Walkers and holiday makers want to film themselves and the view from the air with something that lives in a day bag. We need a small foldable camera quadcopter with satellite positioning. It is flown by people with no training, so it must hold its place by itself, both outdoors and low over a floor indoors, and send live HD (720p) video to a phone. The pilot must be able to point the camera from the horizon to straight down in flight. White lights at the front show which way it faces.

It is unfolded and folded by hand without tools, and nothing may be taken off to pack it. The battery is swapped in the field, can't be put in the wrong way up, and charges outside the aircraft from an ordinary phone charger. The aircraft flies in dry weather only. It lands on grass, gravel and paving, often hard, and the rotors must stay clear of the ground.

| Target | Value |
|---|---|
| Volume | 60,000 a year |
| Take-off mass | 181 g; never 250 g or more (lightest regulatory class) |
| Flight time in hover | 0.27 h (16 min) |
| Supply and hover power | 3.7 V nominal, 25 W |
| Folded size, with propellers and battery | at most 155 x 110 x 65 mm |
| Camera tilt | 0 to 90° down |
| Full thrust on the structure | 1 N up at each rotor |
| Hard landing, 15 g | 7 N up on each foot |
| Push on the power button | 20 N without damage |
| Charging port | USB-C, 5 V |

**Design reasoning**

**What the air asks for**

I start with power, because it sets the rotors, and the rotors set the layout. My first mass budget comes to 199 g: 49 g of body mouldings, 19 g of arms, 33 g of motors, 9 g of propellers, 55 g of battery pack, 20 g of electronics, 6 g of camera and 8 g of small hardware. That is over the 181 g target, so I size everything at 199 g. Each rotor then carries 0.199 x 9.81 / 4 = 0.49 N.

A rotor of 129 mm needs an ideal 1.9 W for that (0.49^1.5 / √(2 x 1.2 x 0.013 m²)). I expect 7,800 rpm and 4.2 mN m. A 1503 outrunner wound for 4,800 rpm/V gives 2 mN m per ampere above 0.3 A of idle current, so it takes 2.4 A at 2.3 V, or 5.5 W. Four take 22 W, and the electronics add about 2 W. Rotors of 90 mm would make the arms shorter, but at the same efficiency they need 5.5 x 129 / 90 = 7.9 W each, 32 W in all. They fail the 25 W limit.

At full throttle I expect 0.8 N a rotor at 6.9 mN m and 3.8 A. That is 1.6 times the weight. The motor is good for 6 mN m continuously and 9 mN m at its peak, so full throttle is for short climbs. The drive is direct, so there are no gears to wear.

**Folding four rotors into a bag**

Rigid propellers lose at once. With the front arms folded back, their motors lie at y = 54, and a rigid blade laid lengthwise would reach y = 119, which makes the package about 180 mm long; laid crosswise, it makes it about 190 mm wide. So each blade swings on its own pivot, 5 mm from the shaft, and spin throws it open.

The arms turn on upright hinges, front ones backward by 119° and rear ones forward by 114°. If all four lay at one height, each folded motor would land on the hinge of the other arm on its side: the two axes end up only 5 to 6 mm apart. Instead the front arms sit high, with their undersides at 36 mm, and the rear ones low, at 6.3 mm. The rear hub tops out at 29.2 mm, so it slides under the hull's shoulder, which carries the front arm and begins at 32 mm, with 2.8 mm to spare. Each arm has its own leg: 36 mm in front, 6.3 mm at the rear. The price is a fixed order. The folded front legs stand beside the tail, so the rear arms fold first and open last.

The low rear rotors sweep close to the body. Its rear hinge pods are therefore wide only up to z = 16, and draw in to 24.3 mm from the middle at z = 21.7. The blade tips pass about 3 mm from them.

**Hinges that click and carry wires**

An arm must stay open against the motor's torque, 9 mN m at most. A spring of 0.6 mm wire, pressed 2.7 mm at 5 N/mm, pushes an acetal face cam onto the arm's root with 13.5 N. The teeth rise 0.9 mm in 22°, so even without friction the torque is 13.5 x 0.9 / 0.384 = 32 N mm, over three times the need. The arm meets each stop 7° before the teeth are home, so it is pressed against the stop, open and folded.

The root is a cup on a journal of the hull. An axle of the top cover passes through it and is screwed into that journal from below, so both shells hold the hinge. Three 0.9 mm motor leads run along the arm, half round the spring and into the body. Folding unwinds them.

The landing decides the beam. 7 N at the front foot acts 85 mm from the hinge. The weakest plain section is the open channel where the wire cover's rebate begins, 8.8 mm wide and 6.5 mm high: 531 N mm x 4.04 mm / 96 mm⁴ = 22 MPa, against about 40 MPa at yield for ABS. The rebate's square end is a notch that this leaves out. Further out the cemented cover closes the channel to a tube. The cup itself has a window for the leads, and I can't settle it by hand.

**Body and battery**

The hull carries the arms, and the top cover closes it. Between them a deck holds the main board above the battery. The pack slides in from the tail, through a trough that keeps it off the leads. The trough's lower corners are filled and the pack's are chamfered, so an upturned pack stops at the mouth. I prefer this to a hatch in the belly, which would take the place of the downward camera and its vents.

The cell is a 2,000 mAh lithium polymer pouch, 55 x 30 x 12 mm, with 1.3 mm above it to swell, less 0.5 mm at the thermistor. It holds 7.4 Wh, and 25 W for 0.27 h takes 6.75 Wh. The pack's board carries a 1 A charger and a USB-C socket; without them the pack would need a charger of its own, where the brief allows only a phone's. In flight only fuses can open the battery's main line: a protection chip that opened in the air would drop the aircraft.

**Eyes**

The camera tilts on a 1.7 g servo inside its own housing, whose horn is held by the hull. About 6 g at no more than 11 mm from the axis needs 0.65 mN m; the servo gives 2.5 mN m continuously and 7 mN m at stall. The GPS module sits on the camera bay's roof, under plastic only. A flow camera looks down through the belly cover, to help hold position indoors. The Wi-Fi video board lies above it, over vents.

**Making 60,000 a year**

The shells, arms, covers and pack are injection moulded in ABS. Shell walls are 1.2 mm, the usual draft is 0.7°, and notches where the mould's halves shut on each other lean 3.5°. Inside corners between shell walls have 0.55 mm radii. Lenses are clear polycarbonate. Hubs are glass-filled nylon for stiffness. Blades are plain nylon, which fills a trailing edge of 0.4 mm; a thinner edge would fly better. The camera window is cut from acrylic sheet. Motors, servo, modules, connectors and screws are bought.

**Order of assembly and service**

Motors, leads and wire covers go on the arms first. The arms drop onto the hull's journals, followed by cams and springs. Then come the camera with its bracket, the belly cover with its two modules, the pack trough, the deck and the main board, whose leads plug in from above. Bezel, button and top cover follow, held by four shell screws and four hinge screws from below. Propellers go on last. Two screws free a pair of blades, and two free the belly cover.

**Check against the brief**

- Volume: moulding suits it; cavities, cycle times and assembly hours are still to be worked out.
- Mass: 181 g missed, at an estimated 199 g. The 250 g limit is met. I won't release the model until the buyer has accepted 199 g or 18 g has come off.
- Flight time: to be tested. It uses 91% of the cell, which leaves little for age or cold.
- Supply and power: one 3.7 V cell, met; about 24 W in hover, to be tested.
- Folded size: met, about 137 x 97 x 59 mm over blades and pack. Folding by hand is met: nothing comes off, and a click takes about 0.5 N at the motor, plus friction.
- Tilt: met, 0 to 90°.
- Thrust of 1 N: beam met at 3 MPa, by the landing's sum; hinge to be tested.
- Landing: beam not shown, as 22 MPa leaves out the notch; the rebate's end must be rounded and worked out; the hinge and the shells that hold it are to be tested. At 199 g, 15 g means 7.3 N rather than 7 N.
- Ground: blades clear paving by 21 mm, met. Taller grass reaches them, and gravel the belly at 3 mm; the legs must grow. The folded height leaves 6 mm for that; grass over 27 mm needs still longer legs, which must fold.
- Button, 20 N: to be tested. A 2 mm post under the board passes the force to the deck, which can sag 0.25 mm before it rests on the pack.
- USB-C: the socket is on the pack's board, with its mouth in the pack's nose; the charging circuit is to be tested.
- Holding its place: to be tested. Low indoors only the barometer gives height, and rotor wash disturbs it; a range sensor may have to join the flow camera.
- Video and lights: 720p camera, Wi-Fi and two nose lamps are in; the link is to be tested and white LEDs specified.

Weak spots still open: thrust falls to an estimated 1.4 times the weight near the end of a charge, and the hinge's play lets an open arm tilt by about a degree. Flights in wind must show it steady, or mass and play must come down. Nothing is sealed against rain, which the brief allows.

design.py (build123d, millimetres) builds the pieces and their assembly, and ends with product, the parts list, where each made piece names the folder of its shop programs. Its other words: bodies: what moves as one, the first standing still; joins: how the copies of a body hold; joints: a tree, each at 0 in the pose drawn; stops: copies that meet at the end of a range; followers: pushed along until they touch; springs: their two ends; cables: drawn only; order: each copy with the way it comes from, and how far; show: about six seconds of the product at work; limbs: a latch, tab or flap that bends as part of its piece; yearly: how many are made in a year; spec: the ratings, loads, sizes and flows of such a product; drives: what moves each axis; tools: tool points with their payload; balances: it walks, flies, swims or balances. Part 1 of 3:

FILE: design.py
"""Folding GPS camera quadcopter, 181 g. The nose points to -y and its left side to +x; it stands open on its four legs."""

import functools
import math

from build123d import *


WALL = 1.2
DRAFT = math.tan(math.radians(0.7))
SHUT = math.tan(math.radians(3.5))  # lean of a notch's edges, along which the halves of the mould shut on each other
CORNER_R, RIB_R = 0.55, 0.3  # inside corners between walls, and at the roots of ribs and bosses
GATE_ROOM = 0.5  # room for the vestige of a gate that lies in a fit
SEAM = 0.1  # gap between shells that show a joint line
FIT = 0.1  # gap on each side of what lies in a moulded pocket
PLATE_R, BOARD_R = 1, 2  # corners of small boards and pads, and of the main board

# Thread-forming screws (diameter, length, head, head height) and their bosses
SMALL_SCREW, SHORT_SCREW = (1.4, 5, 2.7, 1.16), (1.4, 4, 2.7, 1.16)
SHELL_SCREW = (1.7, 6, 3.2, 1.41)
SMALL_PILOT, SMALL_CLEAR, SMALL_BOSS, SMALL_WELL = 1.1, 1.6, 3.2, 3.1
SHELL_PILOT, SHELL_CLEAR, SHELL_BOSS, SHELL_WELL = 1.35, 1.9, 3.6, 3.6
TIP_ROOM = 0.5
DIMPLE_SEAT, DIMPLE_H, DIMPLE_D = 1.15, 2.1, 5.0  # sunk seat for a small screw in a flat cover

# Body: heights
KEEL_Z, BELLY_Z, SKIRT_Z, CHIN_Z, BROW_Z, CHAMFER_Z, CROWN_Z = 3, 10.5, 13, 32, 38.7, 46.3, 52
# Body: half plans as corners (x, y, radius), from the nose to the tail
CHIN_PLAN = [(0, -58.9, 65), (18.2, -55.5, 14), (29.4, -43.9, 8), (32.5, -10.3, 2), (15, 13.2, 0)]
BROW_PLAN = [(0, -60.7, 65), (18.5, -56.9, 14), (30.1, -44.5, 8), (32.8, -10.1, 2), (15, 13.6, 0)]
CROWN_PLAN = [(0, -55.4, 65), (16.8, -52.3, 14), (29.2, -43.2, 8), (32.3, -10.4, 2), (15, 13, 0)]
SKIRT_PLAN = [(21.2, -2, 0), (21.2, 68.4, 3), (0, 70.9, 70)]
FLANK_PLAN = [(20.2, -2, 0), (20.2, 66.6, 3.5), (0, 69.1, 70)]
SPINE_PLAN = [(14.5, -2, 0), (14.5, 61.6, 7), (0, 63.4, 50)]
POD_PLAN = [(19.5, 31.6, 0), (31.9, 42.4, 7), (31.9, 59.8, 4), (19.5, 68.2, 0)]
POD_WAIST = [(18.8, 31.9, 0), (24.3, 36.2, 4), (24.3, 63.2, 3), (18.8, 67.2, 0)]
POD_TOP = [(17.5, 32.2, 0), (20.3, 33.2, 2), (20.3, 65.6, 2), (17.5, 66.6, 0)]
POD_BAND_Z, POD_WAIST_Z, POD_TOP_Z = 16.2, 21.7, 28
TUB_PLAN = [(17.6, -47, 1.5), (20, -43.5, 3), (20, 7, 0), (21.2, 28, 0)]
BELLY = [(-55, 17.6, BELLY_Z), (18, 18.4, BELLY_Z), (32, 19.6, KEEL_Z), (80, 19.6, KEEL_Z)]  # y, half width, height
SEAM_LINE = [(7, BROW_Z), (7.6, CHIN_Z), (28, SKIRT_Z)]  # (y, z) between cover and hull on the flank
# The back: y, height in the middle, the crease's x and height, height at ROOF_HALF
ROOF = [(-66, 39.9, 18.8, 39.8, 38), (-48, 44.2, 18.4, 43.9, 41.2), (-30, 47.3, 18, 46.7, 43.3), (-12, 49.4, 17.6, 48.6, 45), (6, 50.5, 17.6, 49.5, 45.8),
        (24, 50.9, 18.6, 49.6, 46), (42, 50.9, 19.6, 49.5, 45.9), (60, 50.4, 20.1, 49.1, 45.3), (78, 49.3, 20.1, 48.1, 44.3)]
ROOF_HALF, CREASE = 36, (1, 0.7)
FRONT_SHELL_SCREW, REAR_SHELL_SCREW = (25, -31.5), (21.7, 62.3)
TAIL_R = 1.2  # corners of the pack's opening in the tail
HATCH_HALF, HATCH_Y, HATCH_LEDGE = 14.8, (36, 66), 1.2  # seat of the belly cover
HATCH_SCREWS = [(0, 39), (0, 63)]
RAIL_X, PEG_X, PEG_Y, PEG_D = 15.6, 12.2, (-11, 14), 1.6  # the pack's holder lies on two ribs and four pegs

# Nose bezel: half outline (x, z), vents and headlights
BEZEL = [(10.8, 33.9, 0), (12.3, 35.6, 0), (16.4, 35.8, 0), (20.2, 33.45, 2), (32, 33.45, 0), (32, 41.25, 0), (17.2, 41.25, 2), (15.2, 38.9, 2)]
BEZEL_BACK_Y, BEZEL_WALL, BEZEL_FLANGE_X = -43.2, 1.4, 12.4
BEZEL_HOLLOW = [(15.3, -70, 0), (15.3, -56.2, 0), (18.9, -50.7, 0), (19.05, -40, 0)]  # between the lamps
VENT_ROWS, VENT_PITCH, VENT = [(37.4, 10), (35.3, 7)], 3.1, (2.1, 1)  # slots 1 high
LAMP = [(20.2, 34.7, 2.8), (27.7, 34.7, 0.6), (27.9, 40, 0.6), (20.2, 40, 1.2)]
SCOOP = [(16.2, 35, 3.4), (27, 35, 0.6), (27.2, 39.9, 0.6), (16.2, 39.9, 1.4)]
SCOOP_Y = (-57.5, -51)
LENS_POINT, LENS_TURN, LENS_WALL = (20.2, -51.3), 38, 1.25
LAMP_BOARD, LAMP_BOARD_AT, LAMP_PADS = (7.2, 6.6, 0.8), (24, 37.35), [(-0.6, 0.9), (0.6, 0.9)]

# Power button
BUTTON_Y, BUTTON_D, BUTTON_TOP, BUTTON_TRAVEL = 19, 11.2, 50.8, 0.25
BUTTON_LIFT, BUTTON_SOCKET = 0.45, 1.5  # room over its flange, and depth of its socket on the switch
SYMBOL_D, SYMBOL_LINE, SYMBOL_GAP, SYMBOL_FLOOR = 4.4, 0.5, 2, 0.8  # the power symbol in its dish; its floor from the top
SURROUND, SURROUND_D, SURROUND_Z = (35, 9.6), 16, 47.9
TACT_SWITCH_W = 6  # body, both ways
TACT_SWITCH_H = 7  # height of the button's top over the board
TACT_SWITCH_HB = 3.5  # height of the body over the board
TACT_SWITCH_BUTTON = 3.5  # button diameter
TACT_SWITCH_PY = 4.5  # terminals apart along y
TACT_SWITCH_LEG = 0.7  # terminal width
TACT_SWITCH_SPAN = 9  # width over the terminals

# Arms: hinge (x, y), underside, heading when open, hinge to motor, beam beside the hinge, swing to fold, length of the pocket
FRONT = dict(hinge=(26.5, -18.5), z=36, heading=-33.4, length=73, offset=0.9, swing=119, reach=32, leg=36, step=(13, 14), low=(7.2, 5.8), ridge=(9.7, 6.8))
REAR = dict(hinge=(25.5, 53.5), z=6.3, heading=29, length=70.5, offset=-0.8, swing=-114, reach=23.9, leg=6.3, step=(21, 14), low=(6.6, 5.5), ridge=(8.6, 6.6))
ARM_HALF, ARM_LEAN, RIDGE_Y, FLARE = 4.4, 0.35, 2.4, (20, 2.9)
EYE_R, EYE_BORE_R, EYE_H, EYE_FLOOR = 6, 4.7, 6.5, 2
JOURNAL_D, JOURNAL_H, AXLE_D = 6.8, 1.9, 3.5  # the hull's journal, and the top cover's axle that is screwed into it
JOURNAL_PLAY, HINGE_PLAY, POCKET_GAP = 0.2, 0.2, 0.25  # across the journal, over and under the arm's root, and round it
KEEPER, KEEPER_TURN = (4.85, 5.85, 1.5), 150  # the top cover's foot over the cup's inner rim: from, to, half width; its angle from the open arm, short of the leads' way out
DISC_R, DISC_T, DISC_LUG, DISC_SEAT = 4.55, 1.2, (2.6, 1.9), 0.3  # its lugs' width and length; depth of the spring's seat
TOOTH_H, TOOTH_CREST, TOOTH_FLANK = 0.9, 5, 22  # face cam with flanks of 30 degrees: height, half angle of a crest, angle of a flank
TOOTH_LEAD = 7  # the arm meets each stop so many degrees before the teeth are home, so that they press it there
SPRING = dict(wire=0.6, outer=5, active_coils=3, free_length=7.7, fitted_length=5)  # 14 N, and 17 N over the cam's land
LEAD_D, LEAD_Z, LEAD_WINDOW = 0.9, 4.75, 3  # a motor's leads, their height in the arm's root, and the width of their way into its cup
FRONT_LIP_CORE = [(21.6, -15.4, CORNER_R), (30.4, -15.4, CORNER_R), (30.8, -10.8, 1), (21.6, 1.6, CORNER_R)]  # hollows under the lips that carry the arms
REAR_LIP_CORE = [(21.6, 40.5, CORNER_R), (26.5, 40.5, 1), (29.8, 43.4, 5), (29.8, 50.4, CORNER_R), (21.6, 50.4, CORNER_R)]
LIP_WELL_X = (21.6, 29.8)  # the hollow for the hinge's screw
STOP_RIB = (11, 13, 2.3)  # the folded arm's stop, from the hinge, and its depth
CUP_R, CUP_H, CUP_BORE_R, CUP_FLOOR = 9.8, 7.9, 8.4, (3.8, 5)
CHANNEL_HALF, LID_HALF, LID_T, LID_LENGTH, LID_SCREWS = 2.7, 3.35, 1, 64, (-46, -22)  # wire cover, measured from the motor
LEG_TOP = [(8.6, -5.7, 0.3), (11.6, -5.7, 0.6), (16.1, -2.9, 0.5), (16.1, 2.9, 0.5), (11.6, 5.7, 0.6), (8.6, 5.7, 0.3)]
LEG_FOOT = [(9.7, -5.1, 0.3), (11.8, -5.1, 0.6), (15.7, -2.6, 0.5), (15.7, 2.6, 0.5), (11.8, 5.1, 0.6), (9.7, 5.1, 0.3)]
LEG_HOLLOW = [(10.7, -4.2, 0.5), (14.7, -1.9, 0.5), (14.7, 1.9, 0.5), (10.7, 4.2, 0.5)]
LEG_RIM_Z, LEG_WELL_Z = 4.6, 2.8
BLEND_X, BLEND_Y, BLEND_DEPTH = 6, 4.1, 8  # where the leg's webs meet the cup, their inner faces, and their depth on a long leg
CUP_NOSE = [(9.9, 6.5), (9.9, 5.1), (15.3, 2.2)]  # the cup's plan toward the leg

# Outrunner 1503, from its mounting face
BELL_D, BELL_Z, MOTOR_H, BELL_TOP_T = 18.3, 3.4, 10, 2.3
BASE_T, BASE_PCD, BASE_THREAD, TUBE_D, TUBE_H = 2, 12, 1.6, 5, 7.1
STATOR_D, STATOR_Z, STATOR_H, COIL_END, TEETH, POLES = 15, 3.7, 3, 0.7, 9, 12
SHAFT_D, BEARING_D, BEARING_H = 1.5, 4, 1.2
MOTOR_SCREW = (BASE_THREAD, 3, 3.2, 1.3)

# Propellers, from the top of the bell
PIVOT_X, POST_D, HUB_W, HUB_Z, HUB_T, LOBE_RISE = 5, 3.8, 7, 5.3, 2.1, 0.5
BLADE_SCREW, BLADE_SCREW_Z = (2, 9, 5.2, 1), 6.9
ROOT_D, ROOT_PLAY, FLAP_RANGE = 5.9, 0.1, (-115, 113)
PILOT_D, ROOT_FLAT = 3.3, 2.7  # the hub's pilot on the shaft, and a flat for the gate on the back of a blade's root, 0.6 clear of it
BLADE_EDGE = 0.4  # the trailing edge, as thin as plain nylon fills it
AEROFOIL = (1.4845, -0.63, -1.758, 1.4215, -0.518)  # half thickness of the NACA four-digit series
# Blade sections: distance from the pivot, leading edge (y, z), trailing edge (y, z), camber, thickness
BLADE = [(2, 1.9, 3.7, -1.9, 3.2, 0.1, 1.9), (7, 4.9, 4.4, -4.8, 1.8, 0.35, 1.4), (12, 6.7, 5, -7.5, 0.7, 0.6, 1.25), (18, 7.1, 5, -9.1, 0.2, 0.75, 1.2),
         (24, 6.8, 4.3, -9.4, 0, 0.75, 1.15), (31, 6.2, 3.4, -8.8, 0.2, 0.7, 1.1), (38, 5.6, 2.8, -7.7, 0.5, 0.6, 1.05), (45, 4.9, 2.4, -6.6, 0.9, 0.5, 1),
         (52, 4, 2.3, -5.3, 1.3, 0.35, 0.9), (56.5, 3.3, 2.3, -4.5, 1.6, 0.25, 0.85), (59.4, 2.8, 2.4, -3, 1.9, 0.15, 0.8)]

# Camera
TILT_Y, TILT_Z, TILT_RANGE = -41, 19, 90
CAMERA_HALF, CAMERA_HIGH, CAMERA_FRONT, CAMERA_BEVEL, CAMERA_WALL = 12.7, 8.5, 11.4, 2.2, 1.1
WINDOW, WINDOW_R, WINDOW_T = (20.8, 13.8), 0.55, 1
LENS_X, FUNNEL = 4.3, [(10.6, 0.5), (8.6, 0.5), (6.6, 0.5), (5, 0.5)]  # steps round the lens: diameter, depth
MODULE_SIDE, MODULE_T, MODULE_BARREL = 8, 3, (3.8, 1.6)
FLEX_X, FLEX_W, SERVO_LEAD_X = 5, 6, 8.9  # the camera's flat cable and the servo's lead
SERVO, SERVO_AXIS, SERVO_SPLINE, HORN = (15.5, 13.5, 6.2), 3.1, 2.8, (5, 1.2, 8.5)  # the horn's width, thickness and reach
TRUNNION_D, SERVO_RIB_X = 5, (-8.5, -4)
FORK_LEAN, FORK_DEPTH = 0.11, 1.8  # the horn's saddle widens upward, for a fork of the bracket that holds the horn's tip
CAMERA_SCREWS = [(-8, -6.3), (9.3, 6.1)]
BAY_HALF, BAY_Y = 13.15, (-52.8, -27.5)
BRACKET_SCREW, BRACKET_SEAT_Z = (21.3, -38), 36.2

# Battery pack and its holder
CELL, CELL_Y, CELL_PAD, CELL_ROOM = (30, 55, 12), 0, (22, 46, 0.5), 0.5  # room at its rear end
HOLDER_WALL, PACK_GAP, PACK_LEAN = 1, 0.25, 0.01
PACK_HALF, PACK_Y, PACK_Z, PACK_H, PACK_WALL = 16.2, (-16.5, 78), SKIRT_Z + HOLDER_WALL, 16, 1.1
PACK_KEY = 2  # chamfer of its lower edges; the holder's corners are filled to suit, so it goes in one way up only
DIRECTOR = (0.9, 0.3)  # the 90 degree ridge that the lid is welded on, as it stands after welding
PACK_GATE = (1.7, 2)  # x and width of the gates of tray and lid, on the pack's nose between its ports
PACK_BOARD, PACK_BOARD_Y, PACK_BOARD_Z = (29.6, 13.2, 1), -8.7, 22.8
CELL_PADS, CELL_LEAD_Z = [(-12.4, -4.8), (-3.4, -4.8)], 18  # plus, minus on the pack's board
THERMISTOR, THERMISTOR_X, THERMISTOR_PADS = (3.6, 6, 0.5), 10, [(12.4, -3.4), (13.7, -3.4)]
PACK_LIGHT, LIGHT_D = (13.3, -6.8), 1.6
SOCKET, SOCKET_X, CONTACT_PITCH, CONTACT = (12, 7, 4.6), -6, 2.5, (0.5, 5, 2.4)  # four-way blade connector
PLUG_T, PLUG_GAP, CONTACT_LEAD_IN = 4, 0.2, 0.6
USB_X, USB_MOUTH, USB_SOCKET = 8, (9.3, 3.5), (8.94, 7.3, 3.26)  # USB-C receptacle: its middle, its opening in the pack, and its shell
LATCH_W, LATCH_CATCH_Y, LATCH_BARB, LATCH_PRESS, LATCH_STOP = 22, 67.5, (12, 1), 8.2, 3.1  # the barb has 0.4 of room to spring up behind the tail wall; 5 N on its grip frees it; the tray stops it
GRIP_Y, GRIP_RIB = (72, 74.2), (1.2, 0.6)  # ribs for finger and thumb

# Deck and electronics
DECK_Z, DECK_Y, DECK_SCREW = PACK_Z + PACK_H + PACK_GAP, (-25.5, 64.5), (15.7, -23.3)
DECK_NOTCH, DECK_LEG_Y = (12.6, -11), 58  # half width and end of the notch for plug and leads; front of the two legs
BOARD, BOARD_Y, BOARD_Z, BOARD_SCREW_X, BOARD_SCREW_Y = (35, 82, 1), 19, 34.6, 14.8, (-19, 33)
BRIDGE_Y, PHASE_AT, PHASE_PITCH, MOTOR_HEADER = (-9.5, 48.6), (14.6, 0.7), 2.5, (3.8, 10, 8)  # the bridges, front and rear; a motor's header from its bridge, and its size with the plug in
HEADERS = {"GPS": (6, -5.1, 0.8), "video": (4, 5.1, 0.8), "servo": (3, -1, 7), "left lamp": (2, 13.4, 0.8), "right lamp": (2, -13.4, 0.8)}  # JST SH: ways, x, y. Only the lamps' leads, which are alike, fit each other's header
HEADER_H, FEED_AT = 6.3, (-13.8, 6.3)  # height with the plug in; socket of the control antenna
BARO_AT, BARO_FRAME, BARO_WINDOW, BARO_FOAM = (-10, 24), (7.6, 7.6, 1.5), 4.4, (7.6, 7.6, 3)
GPS_Y, GPS_SIDE, GPS_PATCH, GPS_PAD, GPS_FENCE = -37.5, 20, 18, (16, 16, 0.5), (1, 3)
VIDEO_BOARD, VIDEO_Z, VIDEO_SCREW_X, VIDEO_LEAD_X, FLOW_MODULE = (26, 18, 0.8), 8.3, 10.5, -8, (8, 8, 3.6)
SLEEVE_D, WHIP_D, CONTROL_SLEEVE, VIDEO_SLEEVE = 2.4, 0.9, 28, 12.5  # sleeve dipoles: sleeve and whip are each a quarter wave long
CONTROL_ANTENNA_AT, VIDEO_ANTENNA_AT = (-12.5, 7, 46.8), (11, 27.5, 9.2)  # where the lead enters


# ---------------------------------------------------------------- shapes that several pieces use

def outline(corners, z=0.0, inset=0.0):
    """A closed outline at height z through anticlockwise corners (x, y, radius), drawn in by inset."""
    points, ends = [Vector(x, y, z) for x, y, _ in corners], []
    for k, (_, _, radius) in enumerate(corners):
        before, after = (points[k] - points[k - 1]).normalized(), (points[(k + 1) % len(points)] - points[k]).normalized()
        turn = math.atan2(before.cross(after).Z, before.dot(after))
        inward = Vector(0, 0, 1).cross(before + after).normalized()
        corner = points[k] + inward * (inset / math.cos(turn / 2))
        radius = radius and max(radius - inset * math.copysign(1, turn), 0.2)
        reach, bulge = radius * math.tan(abs(turn) / 2), math.copysign(radius / math.cos(turn / 2) - radius, turn)
        ends.append((corner - before * reach, corner + inward * bulge, corner + after * reach, radius))
    edges = []
    for k, (start, middle, end, radius) in enumerate(ends):
        if radius:
            edges.append(Edge.make_three_point_arc(start, middle, end))
        edges.append(Edge.make_line(end, ends[(k + 1) % len(ends)][0]))
    return Wire(edges)


def symmetric(half):
    return half + [(-x, y, r) for x, y, r in reversed(half) if x]


def oblong(x0, x1, y0, y1, radius=0.0):
    return [(x0, y0, radius), (x1, y0, radius), (x1, y1, radius), (x0, y1, radius)]


def stack(*levels, plane=Plane.XY):
    """A solid ruled through levels (corners, z, inset)."""
    return Solid.make_loft([plane * outline(*level) for level in levels], ruled=True)


def drafted(corners, z0, z1, inset=0.0, draft=DRAFT, plane=Plane.XY):
    """A prism that narrows from z0 toward z1."""
    return stack((corners, z0, inset), (corners, z1, inset + abs(z1 - z0) * draft), plane=plane)


def pin(at, z0, z1, d, draft=0.0, plane=Plane.XY):
    """A round post or hole that has diameter d at z1 and grows toward z0."""
    foot = plane * Plane((at[0], at[1], z0), z_dir=(0, 0, z1 - z0)).location
    high = abs(z1 - z0)
    return foot * (Solid.make_cone(d / 2 + high * draft, d / 2, high) if draft else Solid.make_cylinder(d / 2, high))


def slab(x0, x1, y0, y1, z0, z1):
    return Solid.make_box(abs(x1 - x0), abs(y1 - y0), abs(z1 - z0), Plane((min(x0, x1), min(y0, y1), min(z0, z1))))


def across(points, x0, x1):
    """A prism along x through points (y, z)."""
    return Solid.extrude(Face(Wire.make_polygon([(x0, y, z) for y, z in points])), (x1 - x0, 0, 0))


def pair(*shapes):
    """The shapes on the left side, and their mirror images on the right."""
    return [*shapes, *(shape.mirror(Plane.YZ) for shape in shapes)]


def sides(at):
    return [(at[0], at[1]), (-at[0], at[1])]


def inside_corners(part, x=None, y=None, z=None, turn=50):
    """The edges at which two faces meet in a hollow and turn by more than so many degrees. x, y, z: a level or a span for their middles; x counts on both sides."""
    faces_of = {}
    for face in part.faces():
        for edge in face.edges():
            faces_of.setdefault(edge, []).append(face)

    def hollow(edge, first, second=None):
        a, b = (face.normal_at(edge @ 0.5) for face in (first, second or first))
        return a.get_angle(b) > turn and a.cross(b).dot(edge % 0.5) < 0

    def within(value, span):
        return span is None or (span[0] <= value <= span[1] if isinstance(span, tuple) else abs(value - span) < FIT / 2)

    middles = {edge: edge @ 0.5 for edge in faces_of}
    return [edge for edge, at in middles.items() if within(abs(at.X), x) and within(at.Y, y) and within(at.Z, z) and hollow(edge, *faces_of[edge])]


def root_of(part, at, d, z=None):
    """The inside corners round a boss of diameter d, and round its mirror image."""
    return inside_corners(part, *((middle - d / 2 - 0.5, middle + d / 2 + 0.5) for middle in at), z)


def pilot(at, seat, face, screw=SMALL_SCREW, d=SMALL_PILOT, plane=Plane.XY):
    """The hole, from face on, for a thread-forming screw whose head bears at seat."""
    return pin(at, face, seat + math.copysign(screw[1] + TIP_ROOM, face - seat), d, plane=plane)


def dimple(at, z=0.0):
    """A sunk screw seat in a flat cover whose outside lies at z: its cone, and what is cut from it."""
    return pin(at, z, z + DIMPLE_H, DIMPLE_D - 0.3, 0.07), [pin(at, z, z + DIMPLE_SEAT, SMALL_WELL), pin(at, z, z + DIMPLE_H, SMALL_CLEAR)]


FRONT_VIEW = Plane.XZ  # outlines (x, z); its own z is -y


def arm_place(arm, side=1):
    """An arm's frame: origin on its hinge, x along the beam. side: 1 left, -1 right."""
    return Location((side * arm["hinge"][0], arm["hinge"][1], arm["z"]), (0, 0, 90 - side * (90 - arm["heading"])))


def motor_place(arm, side):
    return arm_place(arm, side) * Location((arm["length"], side * arm["offset"], CUP_FLOOR[1]))


def disc_place(arm, side):
    """The disc's teeth lie square to the open arm, on the flanks of its cam."""
    return arm_place(arm, side) * Location((0, 0, DISC_Z), (0, 0, 90))


def header_place(arm, side):
    return Location((side * PHASE_AT[0], BRIDGE_Y[arm is REAR] + side * PHASE_AT[1], BOARD_TOP), (0, 0, 90 - 90 * side))


def spot(place, x=0.0, y=0.0, z=0.0):
    return list((place * Location((x, y, z))).position)


ARMS = [(FRONT, 1), (FRONT, -1), (REAR, 1), (REAR, -1)]
DISC_LIFT = TOOTH_H * (1 - TOOTH_LEAD / TOOTH_FLANK)
DISC_Z = EYE_FLOOR + TOOTH_H - DISC_LIFT
SPRING_Z = DISC_Z + DISC_T - DISC_SEAT
SPRING_TOP = SPRING_Z + SPRING["fitted_length"]
BASE_HOLES = [(BASE_PCD / 2 * math.cos(k * math.tau / 3), BASE_PCD / 2 * math.sin(k * math.tau / 3)) for k in range(3)]
PIVOTS = [(PIVOT_X, 0), (-PIVOT_X, 0)]
BOARD_SCREWS = [at for y in BOARD_SCREW_Y for at in sides((BOARD_SCREW_X, y))]
HATCH_MIDDLE = sum(HATCH_Y) / 2
CHIN_FLOOR = CHIN_Z + WALL
DECK_TOP, DECK_EAR_TOP = DECK_Z + WALL, SKIRT_Z + WALL
BOARD_TOP, GPS_Z = BOARD_Z + BOARD[2], CHIN_FLOOR + WALL
PEGS = [at for y in PEG_Y for at in sides((PEG_X, y))]
PACK_TOP = PACK_Z + PACK_H
HOLDER_HALF = PACK_HALF + PACK_GAP + HOLDER_WALL + PACK_LEAN * (DECK_Z - PACK_Z)
LATCH_ROOT_Y = CELL_Y + CELL[1] + CELL_ROOM + PACK_WALL
CONTACT_Z = PACK_BOARD_Z + PACK_BOARD[2] + SOCKET[2] / 2
PLUG_Y, PORT_SILL = PACK_Y[0] - PLUG_GAP, PACK_BOARD_Z + PACK_BOARD[2] - 0.2
CONTACT_XS = [(k - 1.5) * CONTACT_PITCH for k in range(4)]
CONTROL_PLACE, VIDEO_PLACE = Location(CONTROL_ANTENNA_AT, (0, 180, 0)), Location(VIDEO_ANTENNA_AT, (0, 0, 90))


# ---------------------------------------------------------------- the skin of the body

@functools.cache
def under_roof(depth=0.0):
    """All that lies more than depth under the back: a crowned spine, and a facet beyond each crease."""
    sections = []
    for y, middle, x, crease, edge in ROOF:
        top = Edge.make_three_point_arc((x, y, crease - depth), (0, y, middle - depth), (-x, y, crease - depth))
        side = [(x, crease - depth), (x + CREASE[0], crease - CREASE[1] - depth), (ROOF_HALF, edge - depth), (ROOF_HALF, 0)]
        rest = Wire.make_polygon([(-u, y, z) for u, z in side] + [(u, y, z) for u, z in reversed(side)], close=False)
        sections.append(Wire([top, *rest.edges()]))
    return Solid.make_loft(sections)


@functools.cache
def nose(depth=0.0):
    """Nose and shoulders, widest at the brow."""
    chin = [(symmetric(CHIN_PLAN), CHIN_Z + min(depth, WALL), depth + 0.6 * (not depth))] + [(symmetric(CHIN_PLAN), CHIN_Z + 0.9, 0)] * (not depth)
    return stack(*chin, (symmetric(BROW_PLAN), BROW_Z, depth), (symmetric(CROWN_PLAN), CROWN_Z, depth))


@functools.cache
def spine(depth=0.0):
    """The narrow body behind the shoulders, with its chamfered top edge."""
    drop = 0.45 * depth
    return stack((symmetric(SKIRT_PLAN), SKIRT_Z - depth, depth), (symmetric(FLANK_PLAN), CHAMFER_Z - drop, depth), (symmetric(SPINE_PLAN), CROWN_Z - drop, depth))


@functools.cache
def pods(depth=0.0):
    """The two swellings over the rear hinges: an upright band, and a hollow sweep from it into the flank."""
    drop = 0.55 * depth
    band = [(symmetric(POD_PLAN), SKIRT_Z - depth, depth), (symmetric(POD_PLAN), POD_BAND_Z - drop, depth + 0.15)]
    sweep = [band[1], (symmetric(POD_WAIST), POD_WAIST_Z - drop, depth), (symmetric(POD_TOP), POD_TOP_Z - drop, depth)]
    return stack(*band) + Solid.make_loft([outline(*level) for level in sweep])


def below_seam(gap=0.0):
    """The hull's side of the joint between hull and top cover."""
    return across([(-90, -20), (100, -20), (100, SKIRT_Z), *((y + gap, z) for y, z in reversed(SEAM_LINE)), (-90, BROW_Z)], -60, 60)


def pocket(arm, z0, z1, grow=0.0, wall=False):
    """What a left arm's root sweeps; its face along the open arm is the stop. It widens from z0 to z1, most at its two ends, which run out through the skin. As the outside of its wall, it narrows."""
    place, (x, y), way = arm_place(arm), arm["hinge"], int(math.copysign(1, arm["swing"]))
    inner, lean, high = x - EYE_R, DRAFT if wall else -DRAFT, abs(z1 - z0)

    def corners(ends):
        face, end = arm["offset"] - way * (ARM_HALF + 0.02 + ends), y + way * (arm["reach"] + ends)
        return [(*spot(place, 0, face)[:2], 0), (*spot(place, 30, face)[:2], 0), (x + 30, end, 0), (inner, end, 0), (inner, y, 0)][::way]

    grow += 0.2 * wall
    near, far = (0.25, 0.25) if wall else (0, high * (SHUT - DRAFT))
    return [stack((corners(near), z0, -grow), (corners(far), z1, high * lean - grow)), pin((x, y), z1, z0, 2 * (EYE_R + POCKET_GAP + grow), -lean)]


def bezel_room(gap):
    """The bezel's outline drawn back along y; it narrows toward its back."""
    return drafted(symmetric(BEZEL), -BEZEL_BACK_Y - gap - SEAM / 2, 65, 0.1 - gap, -DRAFT, FRONT_VIEW)


def button_outline(grow, z0, z1):
    """The oblong with a round middle that surrounds the button."""
    length, width = SURROUND[0] / 2 + grow, SURROUND[1] / 2 + grow
    with BuildPart() as shape:
        with BuildSketch(Plane.XY.offset(z0)):
            with Locations((0, BUTTON_Y)):
                SlotOverall(2 * length, 2 * width, rotation=90)
                Circle(SURROUND_D / 2 + grow)
        extrude(amount=z1 - z0)
    return shape.part


def tail_opening():
    """The pack's way through the tail wall. Its upper corners are round, because a landing on the rear feet pulls at them."""
    half = [(HOLDER_HALF + 0.35, SKIRT_Z - 1, 0), (HOLDER_HALF + 0.15, DECK_Z, TAIL_R)]
    return drafted(symmetric(half), 1.5 - DECK_Y[1], -80, 0, 0, FRONT_VIEW)


def cradles(sleeve, high):
    """Two ribs with half-round seats under an antenna's sleeve, in the antenna's frame."""
    seat, half = pin((0, 0), -sleeve, 0, SLEEVE_D + 0.04, plane=FRONT_VIEW), SLEEVE_D / 2 + WALL + FIT
    return [drafted(oblong(-half, half, y - WALL / 2, y + WALL / 2), 0, -high, 0, -DRAFT) - seat for y in (0.2 * sleeve, 0.8 * sleeve)]


def cover_notches():
    """Openings in the top cover's rim for the front arms: for each root, and for the ridge of the folded beam."""
    inner, end = FRONT["hinge"][0] - EYE_R + FIT / 2, SEAM_LINE[0][0]
    root = pocket(FRONT, FRONT["z"] + EYE_H + HINGE_PLAY, CHIN_Z)[0] & drafted(oblong(inner, 60, -50, end), BROW_Z, CROWN_Z, 0, SHUT)
    ridge = drafted(oblong(inner + FIT, 29.9, -7.8, end - FIT), BROW_Z, FRONT["z"] + FRONT["ridge"][0] - 0.1, 0, SHUT)
    return pair(root, ridge)


@functools.cache
def cover_room(depth):
    with BuildPart() as room:
        add([nose(depth), spine(depth)])
        add(under_roof(depth), mode=Mode.INTERSECT)
        add(pods(depth))
    return room.part


@functools.cache
def hull_tub(depth=0.0):
    """The lower body from the camera's cheeks to the tail, with its chamfered belly. With depth: all that lies so far inside."""
    plan, top = symmetric(TUB_PLAN + SKIRT_PLAN[1:]), CROWN_Z if depth else BROW_Z + 0.5
    lean = 0.01 if depth else 0.016
    walls = stack((plan, 0, depth + SKIRT_Z * lean), (plan, top, depth - (top - SKIRT_Z) * lean))
    belly = stack(*((symmetric([(half - 0.4 * depth, z + depth, 0), (half + 50 - 0.4 * depth, z + 50 + depth, 0)]), -y - 0.25 * depth, 0) for y, half, z in BELLY), plane=FRONT_VIEW)
    return walls & belly


def camera_bay(grow=0.0, top=CHIN_FLOOR):
    return drafted(oblong(-BAY_HALF, BAY_HALF, *BAY_Y, 0.8), top, KEEL_Z, -grow, -DRAFT)


def saddle(side, x0, x1, top):
    """The upright slot in a wall of the camera's bay: round below for the trunnion, square for the foot of the servo's horn."""
    half = TRUNNION_D / 2 + FIT if side > 0 else HORN[0] / 2 + FIT / 2
    low = TILT_Z - half * (side < 0)
    lean = half + (top - low) * (SHUT if side > 0 else FORK_LEAN)
    slot = across([(TILT_Y - half, low), (TILT_Y + half, low), (TILT_Y + lean, top), (TILT_Y - lean, top)], side * x0, side * x1)
    return [slot] + [pin((TILT_Y, TILT_Z), x0, x1, 2 * half, plane=Plane.YZ)] * (side > 0)


# ---------------------------------------------------------------- body

@functools.cache
def make_top_cover():
    with BuildPart() as cover:
        add(cover_room(0))
        add(cover_room(WALL), mode=Mode.SUBTRACT)
        add(below_seam(SEAM), mode=Mode.SUBTRACT)
        # Round inside corners: round the nose's roof, and along the spine's chamfer
        fillet(inside_corners(cover.part, y=(-70, 4), z=(BROW_Z, CROWN_Z)), CORNER_R)
        fillet(inside_corners(cover.part, y=(BUTTON_Y, 80), z=(CHAMFER_Z - 1, CROWN_Z), turn=20), CORNER_R)
        add([*cover_notches(), bezel_room(SEAM / 2), tail_opening()], mode=Mode.SUBTRACT)
        add(button_outline(SEAM, CHAMFER_Z, CROWN_Z), mode=Mode.SUBTRACT)
        # Bosses for the four shell screws
        add(pair(pin(FRONT_SHELL_SCREW, CROWN_Z, BROW_Z, SHELL_BOSS, DRAFT) & under_roof(WALL / 2)))
        add(pair(pin(REAR_SHELL_SCREW, POD_TOP_Z, DECK_EAR_TOP, SHELL_BOSS, DRAFT) & pods(WALL / 3)))
        for at in (FRONT_SHELL_SCREW, REAR_SHELL_SCREW):
            fillet(root_of(cover.part, at, SHELL_BOSS), RIB_R)
        add(pair(pilot(FRONT_SHELL_SCREW, BROW_Z - 2, BROW_Z, SHELL_SCREW, SHELL_PILOT), pin(REAR_SHELL_SCREW, DECK_EAR_TOP, POD_WAIST_Z + 0.6, SHELL_PILOT)), mode=Mode.SUBTRACT)
        # The hinges' axles, each with four ribs for its spring to bear on. One rib runs on to a keeper, which holds an arm that is pressed down as the cover's rim holds one that is lifted
        for arm in (FRONT, REAR):
            (x, y), z, reach, (near, far, half) = arm["hinge"], arm["z"], SPRING["outer"] / 2 + 0.2, KEEPER
            place = arm_place(arm) * Rot(0, 0, math.copysign(KEEPER_TURN, arm["swing"]))
            plans = [(oblong(-reach, (near + far) / 2, -0.5, 0.5), SPRING_TOP), (oblong(-0.5, 0.5, -reach, reach), SPRING_TOP), (oblong(near, far, -half, half, RIB_R), EYE_H + HINGE_PLAY)]
            ribs = [place * drafted(plan, low, 3 * SPRING_TOP, 0, -DRAFT) for plan, low in plans]
            room = cover_room(WALL / 2) + pin((x, y), z, z + SPRING_TOP, EYE_R)
            add(pair(pin((x, y), z + 2 * SPRING_TOP, z + 0.3, AXLE_D, DRAFT) & room, pin((x, y), z + 0.3, z, AXLE_D - 0.4, 2 / 3)))
            fillet(root_of(cover.part, (x, y), AXLE_D), RIB_R)
            add(pair(*(rib & room for rib in ribs)))
            add(pair(pin((x, y), z, z + SPRING_TOP, SHELL_PILOT - 0.15, DRAFT)), mode=Mode.SUBTRACT)
        add([CONTROL_PLACE * rib & under_roof(WALL / 2) for rib in cradles(CONTROL_SLEEVE, 5)])
    return cover.part


def fold_stop(arm):
    """A rib in a left pocket that the folded arm meets."""
    way = math.copysign(1, arm["swing"])
    folded = arm_place(arm) * Rot(0, 0, arm["swing"])
    face = way * (arm["offset"] * way + ARM_HALF + 0.02)
    return folded * drafted(oblong(*STOP_RIB[:2], *sorted((face, face + way * STOP_RIB[2]))), -1, 3, -DRAFT)


def hull_room(depth):
    """All that lies more than depth inside the hull, its pockets and the camera's bay."""
    with BuildPart() as room:
        add(nose(depth) & slab(-40, 40, -70, FRONT["hinge"][1] - 2, 0, 60))
        add(pair(*pocket(FRONT, CHIN_Z, CROWN_Z + 1, depth, True)), mode=Mode.SUBTRACT)
        add(hull_tub(depth))
        add(pair(*pocket(REAR, KEEL_Z, SKIRT_Z + 2, depth, True)), mode=Mode.SUBTRACT)
        add(camera_bay(depth), mode=Mode.SUBTRACT)
    return room.part


def hull_notches():
    """What is cut into the hull from above: the arms' pockets, the camera's saddles and the notch for its leads."""
    pockets = pair(*pocket(FRONT, FRONT["z"] - HINGE_PLAY, CROWN_Z), *pocket(REAR, REAR["z"] - HINGE_PLAY, SKIRT_Z + 1))
    # A relief carries each front pocket's end into the flank, so that the mould has no feather edge there
    x, y = FRONT["hinge"][0] - EYE_R, SEAM_LINE[0][0]
    pockets += pair(drafted(oblong(x - 2 * FIT, x + 2, y - 1.5, y + 2), FRONT["z"] - HINGE_PLAY, CROWN_Z, 0, -DRAFT))
    saddles = [*saddle(1, BAY_HALF - 2, BAY_HALF + 2, CHIN_FLOOR + 1), *saddle(-1, BAY_HALF - 2, BAY_HALF + 2, CHIN_FLOOR + 1)]
    return [*pockets, *saddles, drafted(oblong(1.3, 9.7, BAY_Y[1] - 2, BAY_Y[1] + 2), TILT_Z, CHIN_FLOOR + 1, 0, -SHUT)]


@functools.cache
def make_hull():
    rear_floor, rim = REAR["z"] - HINGE_PLAY, FRONT["z"] + EYE_H
    lip = symmetric(POD_PLAN)
    with BuildPart() as hull:
        add([nose(), hull_tub()])
        fillet(inside_corners(hull.part, z=CHIN_Z), CORNER_R)
        add(stack((lip, KEEL_Z, 1.1), (lip, KEEL_Z + 0.9, 0.2), (lip, SKIRT_Z, 0.05)))
        add(below_seam(), mode=Mode.INTERSECT)
        # The front pockets' walls rise into the top cover and locate it
        lining = drafted(symmetric(BROW_PLAN[:4] + [(19.9, 5.9, 0)]), BROW_Z - 1, rim, WALL + 0.35, 0.03)
        add(pair(*(lining & shape for shape in pocket(FRONT, CHIN_Z, CROWN_Z, WALL + 1))))
        add([hull_room(WALL), camera_bay()], mode=Mode.SUBTRACT)
        # Round inside corners: the chin's floor, the ends and the foot of the bay's wall, and the tail's floor
        fillet(inside_corners(hull.part, y=(-70, FRONT["hinge"][1] - 2.1), z=CHIN_FLOOR), CORNER_R)
        fillet(inside_corners(hull.part, y=BAY_Y, z=(TILT_Z, CHIN_Z)), CORNER_R)
        fillet(inside_corners(hull.part, x=(0, BAY_HALF + 2), y=(TILT_Y, 0), z=BELLY_Z + WALL), CORNER_R)
        fillet(inside_corners(hull.part, y=(29, 80), z=(KEEL_Z + WALL - FIT, rear_floor)), CORNER_R)
        add([bezel_room(SEAM / 2), *hull_notches()], mode=Mode.SUBTRACT)
        for arm in (FRONT, REAR):
            fillet(inside_corners(hull.part, y=(arm["hinge"][1] - 30, arm["hinge"][1] + 20), z=arm["z"] - HINGE_PLAY), RIB_R)
        # The lips under the arms are cored out from below
        for arm, bottom, plan in ((FRONT, CHIN_Z, FRONT_LIP_CORE), (REAR, KEEL_Z, REAR_LIP_CORE)):
            y, half = arm["hinge"][1], SHELL_WELL / 2 + FIT
            cores = [drafted(corners, bottom - 1, arm["z"] - HINGE_PLAY - WALL) for corners in (plan, oblong(*LIP_WELL_X, y - half, y + half, CORNER_R))]
            add(pair(*(core.fillet(RIB_R, core.faces().sort_by(Axis.Z)[-1].edges()) for core in cores)), mode=Mode.SUBTRACT)
        # Thrust faces, and journals with a socket for the cover's axle and a slot for the disc's lugs
        for arm, side in ARMS:
            place, slot = arm_place(arm, side), DISC_LUG[0] / 2 + FIT
            thrust = place * pin((0, 0), -2 * HINGE_PLAY, 0, 2 * EYE_R - 1.4, 1.2)
            journal = pin((0, 0), 0, JOURNAL_H - 0.3, JOURNAL_D) + pin((0, 0), JOURNAL_H - 0.3, JOURNAL_H, JOURNAL_D - 0.5, 5 / 6)
            add([thrust, place * (journal - [pin((0, 0), JOURNAL_H, 0, AXLE_D + FIT, 0.05), slab(-slot, slot, -EYE_R, EYE_R, 0, EYE_H)])])
            add(place * pin((0, 0), -HINGE_PLAY - WALL, 0, SHELL_CLEAR), mode=Mode.SUBTRACT)
        add(pair(fold_stop(FRONT), fold_stop(REAR)))
        # Rails and pegs under the pack's holder, and the video antenna's cradles
        rail = drafted(oblong(RAIL_X - 0.55, RAIL_X + 0.55, PACK_Y[0], 75), KEEL_Z, SKIRT_Z, -0.05)
        add(pair(rail & hull_tub(WALL / 2)))
        fillet(inside_corners(hull.part, x=(RAIL_X - 1, RAIL_X + 1), y=(PACK_Y[0] - 1, 80)), RIB_R)
        add([post for at in PEGS for post in (pin(at, BELLY_Z + 0.6, SKIRT_Z, SMALL_BOSS - 0.4), pin(at, SKIRT_Z, PACK_Z - 0.1, PEG_D - 0.1, 0.05))])
        add([VIDEO_PLACE * rib & hull_tub(WALL / 2) for rib in cradles(VIDEO_SLEEVE, 5)])
        # Posts for the deck and the tilt bracket, wells for the shell screws
        add(pair(pin(DECK_SCREW, BELLY_Z + 0.6, DECK_Z, SMALL_BOSS, DRAFT), pin(BRACKET_SCREW, CHIN_Z + 0.6, BRACKET_SEAT_Z, SMALL_BOSS, DRAFT),
                 pin(FRONT_SHELL_SCREW, CHIN_Z + 0.6, BROW_Z, SHELL_WELL + 2.2, DRAFT), pin(REAR_SHELL_SCREW, KEEL_Z + 0.7, SKIRT_Z, SHELL_WELL + 2, DRAFT) - pocket(REAR, rear_floor, SKIRT_Z + 1)))
        add(pair(drafted(oblong(DECK_SCREW[0], 25, DECK_SCREW[1] - 0.7, DECK_SCREW[1] + 0.7), BELLY_Z, DECK_Z - 1) & hull_tub(WALL / 2)))
        fillet(inside_corners(hull.part, x=(DECK_SCREW[0], 20), y=(DECK_SCREW[1] - 1, DECK_SCREW[1] + 1), z=(TILT_Z, TILT_Z + 4)), RIB_R)
        fillet(root_of(hull.part, BRACKET_SCREW, SMALL_BOSS, CHIN_FLOOR) + root_of(hull.part, FRONT_SHELL_SCREW, SHELL_WELL + 2.2, CHIN_FLOOR), RIB_R)
        add(pair(pilot(DECK_SCREW, DECK_TOP, DECK_Z), pilot(BRACKET_SCREW, BRACKET_SEAT_Z + WALL, BRACKET_SEAT_Z, SHORT_SCREW),
                 pin(FRONT_SHELL_SCREW, CHIN_Z - 1, BROW_Z - 2, SHELL_WELL, DRAFT), pin(FRONT_SHELL_SCREW, CHIN_Z, BROW_Z, SHELL_CLEAR),
                 pin(REAR_SHELL_SCREW, KEEL_Z - 1, SKIRT_Z - WALL, SHELL_WELL, DRAFT), pin(REAR_SHELL_SCREW, KEEL_Z, SKIRT_Z, SHELL_CLEAR)), mode=Mode.SUBTRACT)
        # Hatch for the belly cover: a ledge on the rails that the cover lies on, and a boss on a rib at each end
        add(drafted(oblong(-HATCH_HALF, HATCH_HALF, *HATCH_Y, 2), KEEL_Z - 1, KEEL_Z + WALL, 0, 0), mode=Mode.SUBTRACT)
        with BuildSketch(Plane.XY.offset(KEEL_Z + WALL)):
            with Locations((0, HATCH_MIDDLE)):
                length = HATCH_Y[1] - HATCH_Y[0]
                Rectangle(2 * RAIL_X, length + 2 * HATCH_LEDGE)
                RectangleRounded(2 * (HATCH_HALF - HATCH_LEDGE), length - 2 * HATCH_LEDGE, 1, mode=Mode.SUBTRACT)
                Rectangle(DIMPLE_D + 1, length, mode=Mode.SUBTRACT)
        extrude(amount=WALL)
        fillet(inside_corners(hull.part, x=(RAIL_X - 1, RAIL_X), y=HATCH_MIDDLE, z=KEEL_Z + 2 * WALL), RIB_R)
        fillet(inside_corners(hull.part, x=(0, HATCH_HALF + FIT), y=HATCH_Y, z=KEEL_Z + WALL), RIB_R)
        add(slab(HATCH_HALF - 1, HATCH_HALF + GATE_ROOM, HATCH_MIDDLE - 2, HATCH_MIDDLE + 2, KEEL_Z - 1, KEEL_Z + WALL), mode=Mode.SUBTRACT)  # for the cover's gate
        for (x, y), edge in zip(HATCH_SCREWS, HATCH_Y):
            seat, end = KEEL_Z + DIMPLE_H, edge + math.copysign(3.6, edge - y)
            add([pin((x, y), seat, seat + 5.4, SMALL_BOSS, DRAFT), drafted(oblong(-0.55, 0.55, *sorted((y, end))), seat, seat + 4)])
            add(slab(-0.55, 0.55, end, edge, KEEL_Z + 0.9, seat))
            add(pilot((x, y), KEEL_Z + DIMPLE_SEAT, seat), mode=Mode.SUBTRACT)
    return hull.part

def make_belly_cover():
    """Closes the hatch under the video board, and carries the flow camera."""
    top, half = KEEL_Z + WALL, FLOW_MODULE[0] / 2 + FIT
    posts = sides((VIDEO_SCREW_X, HATCH_MIDDLE))
    with BuildPart() as cover:
        with BuildSketch(Plane.XY.offset(KEEL_Z)):
            with Locations((0, HATCH_MIDDLE)):
                RectangleRounded(2 * (HATCH_HALF - SEAM), HATCH_Y[1] - HATCH_Y[0] - 2 * SEAM, 2 - SEAM)
                Circle(2.3, mode=Mode.SUBTRACT)
                with GridLocations(16, 17.6, 2, 2), GridLocations(0, 2.8, 1, 3):
                    SlotOverall(7, 1.3, mode=Mode.SUBTRACT)
        extrude(amount=WALL)
        fillet(cover.faces().sort_by(Axis.Z)[-1].outer_wire().edges(), RIB_R)
        with BuildSketch(Plane.XY.offset(top)):
            with Locations((0, HATCH_MIDDLE)):
                RectangleRounded(2 * (half + WALL), 2 * (half + WALL), 1)
                Rectangle(2 * half, 2 * half, mode=Mode.SUBTRACT)
        extrude(amount=2)
        add([pin(at, top, VIDEO_Z, SMALL_BOSS, DRAFT) for at in posts])
        add([pilot(at, VIDEO_Z + VIDEO_BOARD[2], VIDEO_Z) for at in posts], mode=Mode.SUBTRACT)
        for at in HATCH_SCREWS:
            cone, holes = dimple(at, KEEL_Z)
            add(cone)
            add(holes, mode=Mode.SUBTRACT)
    return cover.part


def holder_notches():
    """For the pack's plug, for the vestiges of the pack's gates, for the round corners of the tail's opening, and all that lies beyond the tail."""
    half, ys = SOCKET[0] / 2 + FIT, (PLUG_Y - PLUG_T, PACK_Y[0] + 1)
    plug = drafted(oblong(SOCKET_X - half, SOCKET_X + half, *ys), CONTACT_Z - SOCKET[2] / 2 - 0.3, DECK_Z + 1, 0, -SHUT)
    gates = drafted(oblong(SOCKET_X, sum(PACK_GATE), *ys), PACK_TOP - 2 * PACK_WALL, DECK_Z + 1, 0, -SHUT)
    tail = oblong(-19, 19, DECK_Y[1], 90)
    return [plug, gates, drafted(tail, DECK_Z - TAIL_R, DECK_Z + 1, 0, -SHUT), drafted(tail, SKIRT_Z, DECK_Z + 1, 0, -SHUT) - spine(SEAM)]


def holder_room(grow=0.0):
    """The pack's way. It narrows toward the front, where it centres the pack's nose on the plug."""
    half, key = PACK_HALF + PACK_GAP, PACK_KEY - FIT
    plan = symmetric([(PACK_HALF + FIT, PACK_Y[0], 1.5), (PACK_HALF + FIT, PACK_Y[0] + 6, 0), (half, PACK_Y[0] + 14, 0), (half, 85, 0)])
    return stack((plan, PACK_Z - grow, key - grow), (plan, PACK_Z + key, -grow), (plan, DECK_Z + 1, -grow - PACK_LEAN * (DECK_Z + 1 - PACK_Z - PACK_KEY)))


def make_pack_holder():
    """A trough that keeps the sliding pack apart from the leads under and beside it. Its front wall stops the pack.."""
    with BuildPart() as holder:
        add(drafted(oblong(-HOLDER_HALF, HOLDER_HALF, PACK_Y[0] - HOLDER_WALL - 0.2, 80, 2.5), DECK_Z, SKIRT_Z, 0, PACK_LEAN))
        add([holder_room(), *holder_notches()], mode=Mode.SUBTRACT)
        add([pin(at, SKIRT_Z, PACK_Z, PEG_D + FIT, 0.1) for at in PEGS], mode=Mode.SUBTRACT)
    return holder.part


def make_deck():
    """Lid of the pack's holder and seat of the main board."""
    inner, (notch_x, notch_y), (ear_x, ear_y) = HOLDER_HALF + FIT, DECK_NOTCH, REAR_SHELL_SCREW
    outer, taper = inner + HOLDER_WALL, (DECK_Z - SKIRT_Z) * SHUT
    end = DECK_Y[1] + taper
    with BuildPart() as deck:
        with BuildSketch(Plane.XY.offset(DECK_Z)):
            half = [(notch_x, notch_y), (notch_x, DECK_Y[0]), (HOLDER_HALF, DECK_Y[0]), (HOLDER_HALF, DECK_LEG_Y), (outer, DECK_LEG_Y), (outer, end), (inner, end), (inner - taper, DECK_Y[1])]
            Polygon(*half, *[(-x, y) for x, y in reversed(half)], align=None)
            with Locations((0, BUTTON_Y + 4)), GridLocations(14, 44, 2, 2):
                RectangleRounded(8, 12, 2, mode=Mode.SUBTRACT)  # air for the pack and the bridges
        extrude(amount=WALL)
        # Two tapered legs straddle the holder, and the rear shell screws pass through their ears
        lean = (DECK_Z - SKIRT_Z) * DRAFT
        leg = stack((oblong(inner + lean, outer + lean, DECK_LEG_Y + taper, DECK_Y[1]), SKIRT_Z, 0), (oblong(inner, outer, DECK_LEG_Y, end), DECK_Z, 0))
        ear = drafted([(inner + 0.3, ear_y - 2, 0), (ear_x + 2, ear_y - 2, 1.9), (ear_x + 2, ear_y + 2, 1.9), (inner + 0.3, ear_y + 2, 0)], SKIRT_Z, DECK_EAR_TOP, 0, 0)
        add(pair(leg, ear))
        add([pin(at, DECK_TOP, BOARD_Z, SMALL_BOSS, DRAFT) for at in BOARD_SCREWS])
        add(pin((0, BUTTON_Y), DECK_TOP, BOARD_Z, 2, DRAFT))
        add([pilot(at, BOARD_TOP, BOARD_Z) for at in BOARD_SCREWS], mode=Mode.SUBTRACT)
        add(pair(pin(DECK_SCREW, DECK_Z, DECK_TOP, SMALL_CLEAR), pin(REAR_SHELL_SCREW, SKIRT_Z, DECK_EAR_TOP, SHELL_CLEAR)), mode=Mode.SUBTRACT)
    return deck.part


def lamp_bore(grow=0.0):
    return drafted(LAMP, -BEZEL_BACK_Y, 60, -grow, -DRAFT, FRONT_VIEW)


def lamp_scoop(grow=0.0):
    return stack((SCOOP, -SCOOP_Y[0], -grow), (LAMP, -SCOOP_Y[1] - grow / 2, 0.05 - grow), plane=FRONT_VIEW)


def lamp_step(grow=0.0):
    (x, low, _), (_, high, _) = LAMP[1:3]
    return drafted(oblong(x - 1, x + 4, low + 0.3, high - 0.3), 45.1 - grow, 50, -grow, -DRAFT, FRONT_VIEW)


@functools.cache
def make_bezel():
    with BuildPart() as bezel:
        add(nose() & bezel_room(-SEAM / 2))
        add(nose(BEZEL_WALL) & drafted(symmetric(BEZEL_HOLLOW), CHIN_Z, CROWN_Z, 0, 0), mode=Mode.SUBTRACT)
        # A flange behind the shells' edges keeps it in
        add((nose(WALL + 0.05) - nose(WALL + 1.15)) & slab(-BEZEL_FLANGE_X, BEZEL_FLANGE_X, -70, -50, CHIN_FLOOR + 0.25, BROW_Z + 1))
        # Lamp housings, each with a scoop toward the middle and a step at its outer edge
        add(pair(lamp_bore(), lamp_scoop(), lamp_step()), mode=Mode.SUBTRACT)
        with BuildSketch(FRONT_VIEW.offset(50)):
            for z, count in VENT_ROWS:
                with Locations((0, z)), GridLocations(VENT_PITCH, 0, count, 1):
                    SlotOverall(*VENT)
        extrude(amount=15, mode=Mode.SUBTRACT)
    return bezel.part


def before_lens(depth=0.0):
    """All that lies ahead of the left lens's face, or of a plane so much behind it."""
    return Location((*LENS_POINT, 0), (0, 0, LENS_TURN)) * slab(-40, 40, -40, depth, 0, 70)


def make_left_lens():
    """A hollow plug in the lamp's bore. Its top stands clear of the bezel, for the gate."""
    with BuildPart() as lens:
        add(lamp_bore(-FIT))
        add(Pos(0, 0, -GATE_ROOM) * lamp_bore(), mode=Mode.INTERSECT)
        add(before_lens(), mode=Mode.SUBTRACT)
        hollow = drafted(LAMP, -BEZEL_BACK_Y, 55, LENS_WALL, DRAFT, FRONT_VIEW)
        add((hollow & Pos(0, 0, FIT - GATE_ROOM) * hollow) - before_lens(LENS_WALL), mode=Mode.SUBTRACT)
    return lens.part


def make_right_lens():
    return mirror(make_left_lens(), Plane.YZ)


def make_button_surround():
    with BuildPart() as surround:
        add(button_outline(0, SURROUND_Z, CROWN_Z) & under_roof())
        add(button_outline(1.2, SURROUND_Z, CROWN_Z) & under_roof(WALL + 0.03))  # flange under the cover
        add(button_outline(-1.1, SURROUND_Z - 1, CROWN_Z) & under_roof(WALL), mode=Mode.SUBTRACT)
        add(pin((0, BUTTON_Y), SURROUND_Z, CROWN_Z, SURROUND_D - 1) & under_roof(WALL / 2))
        add(pin((0, BUTTON_Y), SURROUND_Z, CROWN_Z, BUTTON_D + 0.4), mode=Mode.SUBTRACT)
    return surround.part


def make_button():
    """Its hollow stem stands on the switch. Its flange keeps it in, and stays clear of the surround so that nothing holds the switch pressed."""
    r, foot, flange = BUTTON_D / 2, BOARD_TOP + TACT_SWITCH_H, SURROUND_Z - BUTTON_LIFT
    socket, mouth = TACT_SWITCH_BUTTON / 2 + FIT, foot - BUTTON_SOCKET
    with BuildPart() as button:
        with BuildSketch(Plane.XZ):
            with BuildLine():
                Polyline((r - 0.7, BUTTON_TOP), (r - 0.25, BUTTON_TOP), (r, BUTTON_TOP - 0.25), (r, flange), (r + 1.2, flange), (r + 1.2, flange - 1), (r - 1, flange - 1),
                         (r - 1.05, BUTTON_TOP - 1.3), (socket + 1.1, BUTTON_TOP - 1.55), (socket + 0.95, mouth), (socket + 0.1, mouth), (socket, foot),
                         (1.3, foot), (1.2, BUTTON_TOP - 1.7), (0, BUTTON_TOP - 1.7), (0, BUTTON_TOP - 0.6))
                TangentArc((0, BUTTON_TOP - 0.6), (r - 0.7, BUTTON_TOP), tangent=(1, 0))
            make_face()
        revolve(axis=Axis.Z)
        with BuildSketch(Plane.XY.offset(BUTTON_TOP - SYMBOL_FLOOR)):
            Circle(SYMBOL_D / 2)
            Circle(SYMBOL_D / 2 - SYMBOL_LINE, mode=Mode.SUBTRACT)
            with Locations((0, -SYMBOL_D / 3)):
                Rectangle(SYMBOL_GAP, SYMBOL_D / 2, mode=Mode.SUBTRACT)
                SlotOverall(0.6 * SYMBOL_D, SYMBOL_LINE, rotation=90)
        extrude(amount=SYMBOL_FLOOR, mode=Mode.SUBTRACT)
    return button.part


# ---------------------------------------------------------------- arms and propellers

def beam_heights(arm, x):
    """Height of the beam's front edge and of its ridge at x."""
    return [root + (end - root) * x / arm["length"] for root, end in (arm["low"], arm["ridge"])]


def beam_section(arm, x):
    """A five-sided section whose top slopes to the front; it flares into the motor cup."""
    flare = max(0.0, x - (arm["length"] - 6 - FLARE[0])) / FLARE[0]
    half, y = ARM_HALF + FLARE[1] * flare ** 4, arm["offset"]
    low, ridge = beam_heights(arm, x)
    return Wire.make_polygon([(x, y - half, 0), (x, y + half, 0), (x, y + half - ARM_LEAN, ridge - 0.7 - flare ** 2), (x, y + RIDGE_Y, ridge), (x, y - half + ARM_LEAN, low)])


def channel(arm):
    """The way of the motor's leads, open below, with round corners under its roof."""
    length, y, step = arm["length"], arm["offset"], max(arm["step"]) + 1.5
    high = lambda x: (x, beam_heights(arm, x)[0] - 1.1, beam_heights(arm, x)[1] - 1.6)
    roofs = [(EYE_R - 1, EYE_H - WALL, EYE_H - WALL), (step, EYE_H - WALL - 0.1, EYE_H - WALL), high(step + 2), high(length - 12.5), (length - 10.5, *[CUP_FLOOR[0]] * 2), (length - 6, *[CUP_FLOOR[0]] * 2)]
    half = CHANNEL_HALF
    section = lambda front, rear: [(y - half, -1, 0), (y + half, -1, 0), (y + half - 0.15, rear, CORNER_R), (y - half + 0.15, front, CORNER_R)]
    way = stack(*((section(front, rear), x, 0) for x, front, rear in roofs), plane=Plane.YZ)
    return way & drafted(oblong(EYE_R, length, -CUP_R, CUP_R), -1, CUP_H + 2, 0, 0.02)


def rebate(arm):
    """The wire cover's seat along the channel."""
    seat = slab(arm["length"] - LID_LENGTH - SEAM, arm["length"], arm["offset"] - LID_HALF - SEAM, arm["offset"] + LID_HALF + SEAM, -1, LID_T)
    return seat.fillet(RIB_R, seat.edges().filter_by(Axis.X).group_by(Axis.Z)[-1])


def cup_bore(at, mouth, floor):
    bore = pin(at, mouth, floor, 2 * CUP_BORE_R, DRAFT)
    return bore.fillet(CORNER_R, bore.edges().filter_by_position(Axis.Z, floor - FIT, floor + FIT))


def cam_teeth(crest, z):
    """Two teeth with helical flanks that hang from z, on the x axis. crest: half the angle of a crest."""
    def section(x):
        points = lambda side: [(x, side * x * math.tan(math.radians(crest + TOOTH_FLANK * k / 3)), z + TOOTH_H * (k / 3 - 1)) for k in range(5)]
        left, right = (Edge.make_spline(points(side), parameters=list(range(5))) for side in (1, -1))
        return Wire([left, Edge.make_line(left @ 1, right @ 1), right, Edge.make_line(right @ 0, left @ 0)])

    tooth = Solid.make_loft([section(1), section(EYE_R)], ruled=True)
    return [tooth, tooth.rotate(Axis.Z, 180)]


def eye_room(arm):
    """The cup of the hinge, with two recesses in its floor. The disc's teeth press on one end of each while the arm is open, and on the other while it is folded."""
    half = (180 - abs(arm["swing"])) / 2
    recesses = [Rot(0, 0, 90 + math.copysign(half, arm["swing"])) * tooth for tooth in cam_teeth(half - TOOTH_LEAD + TOOTH_CREST, EYE_FLOOR)]
    return [pin((0, 0), EYE_H + 1, EYE_FLOOR, 2 * EYE_BORE_R, DRAFT), *(recess & pin((0, 0), 0, EYE_FLOOR, 2 * EYE_BORE_R) for recess in recesses)]


def lead_window(arm):
    """The channel goes on through the cup's wall, on the side that the arm folds to."""
    way = math.copysign(1, arm["swing"])
    edge = arm["offset"] + way * (CHANNEL_HALF - 0.2)
    window = drafted(oblong(1, EYE_R + 1, *sorted((edge, edge - way * LEAD_WINDOW))), EYE_H - WALL, -1, 0, -SHUT)
    return window - pin((0, 0), EYE_H, -2, 2 * (EYE_BORE_R - EYE_H * SHUT - FIT), SHUT)


def cup_plan(z, inset):
    """The motor cup is round, and drawn out toward the leg."""
    r, (x, y) = CUP_R - inset, CUP_NOSE[0]
    angle = math.atan2(y, x) + math.acos(CUP_R / math.hypot(x, y))
    half = [(r * math.cos(angle), r * math.sin(angle)), *((u - inset, v - inset) for u, v in CUP_NOSE)]
    corners = [(u, v, z) for u, v in half] + [(u, -v, z) for u, v in reversed(half)]
    return Wire([*Wire.make_polygon(corners, close=False).edges(), Edge.make_three_point_arc(corners[-1], (-r, 0, z), corners[0])])
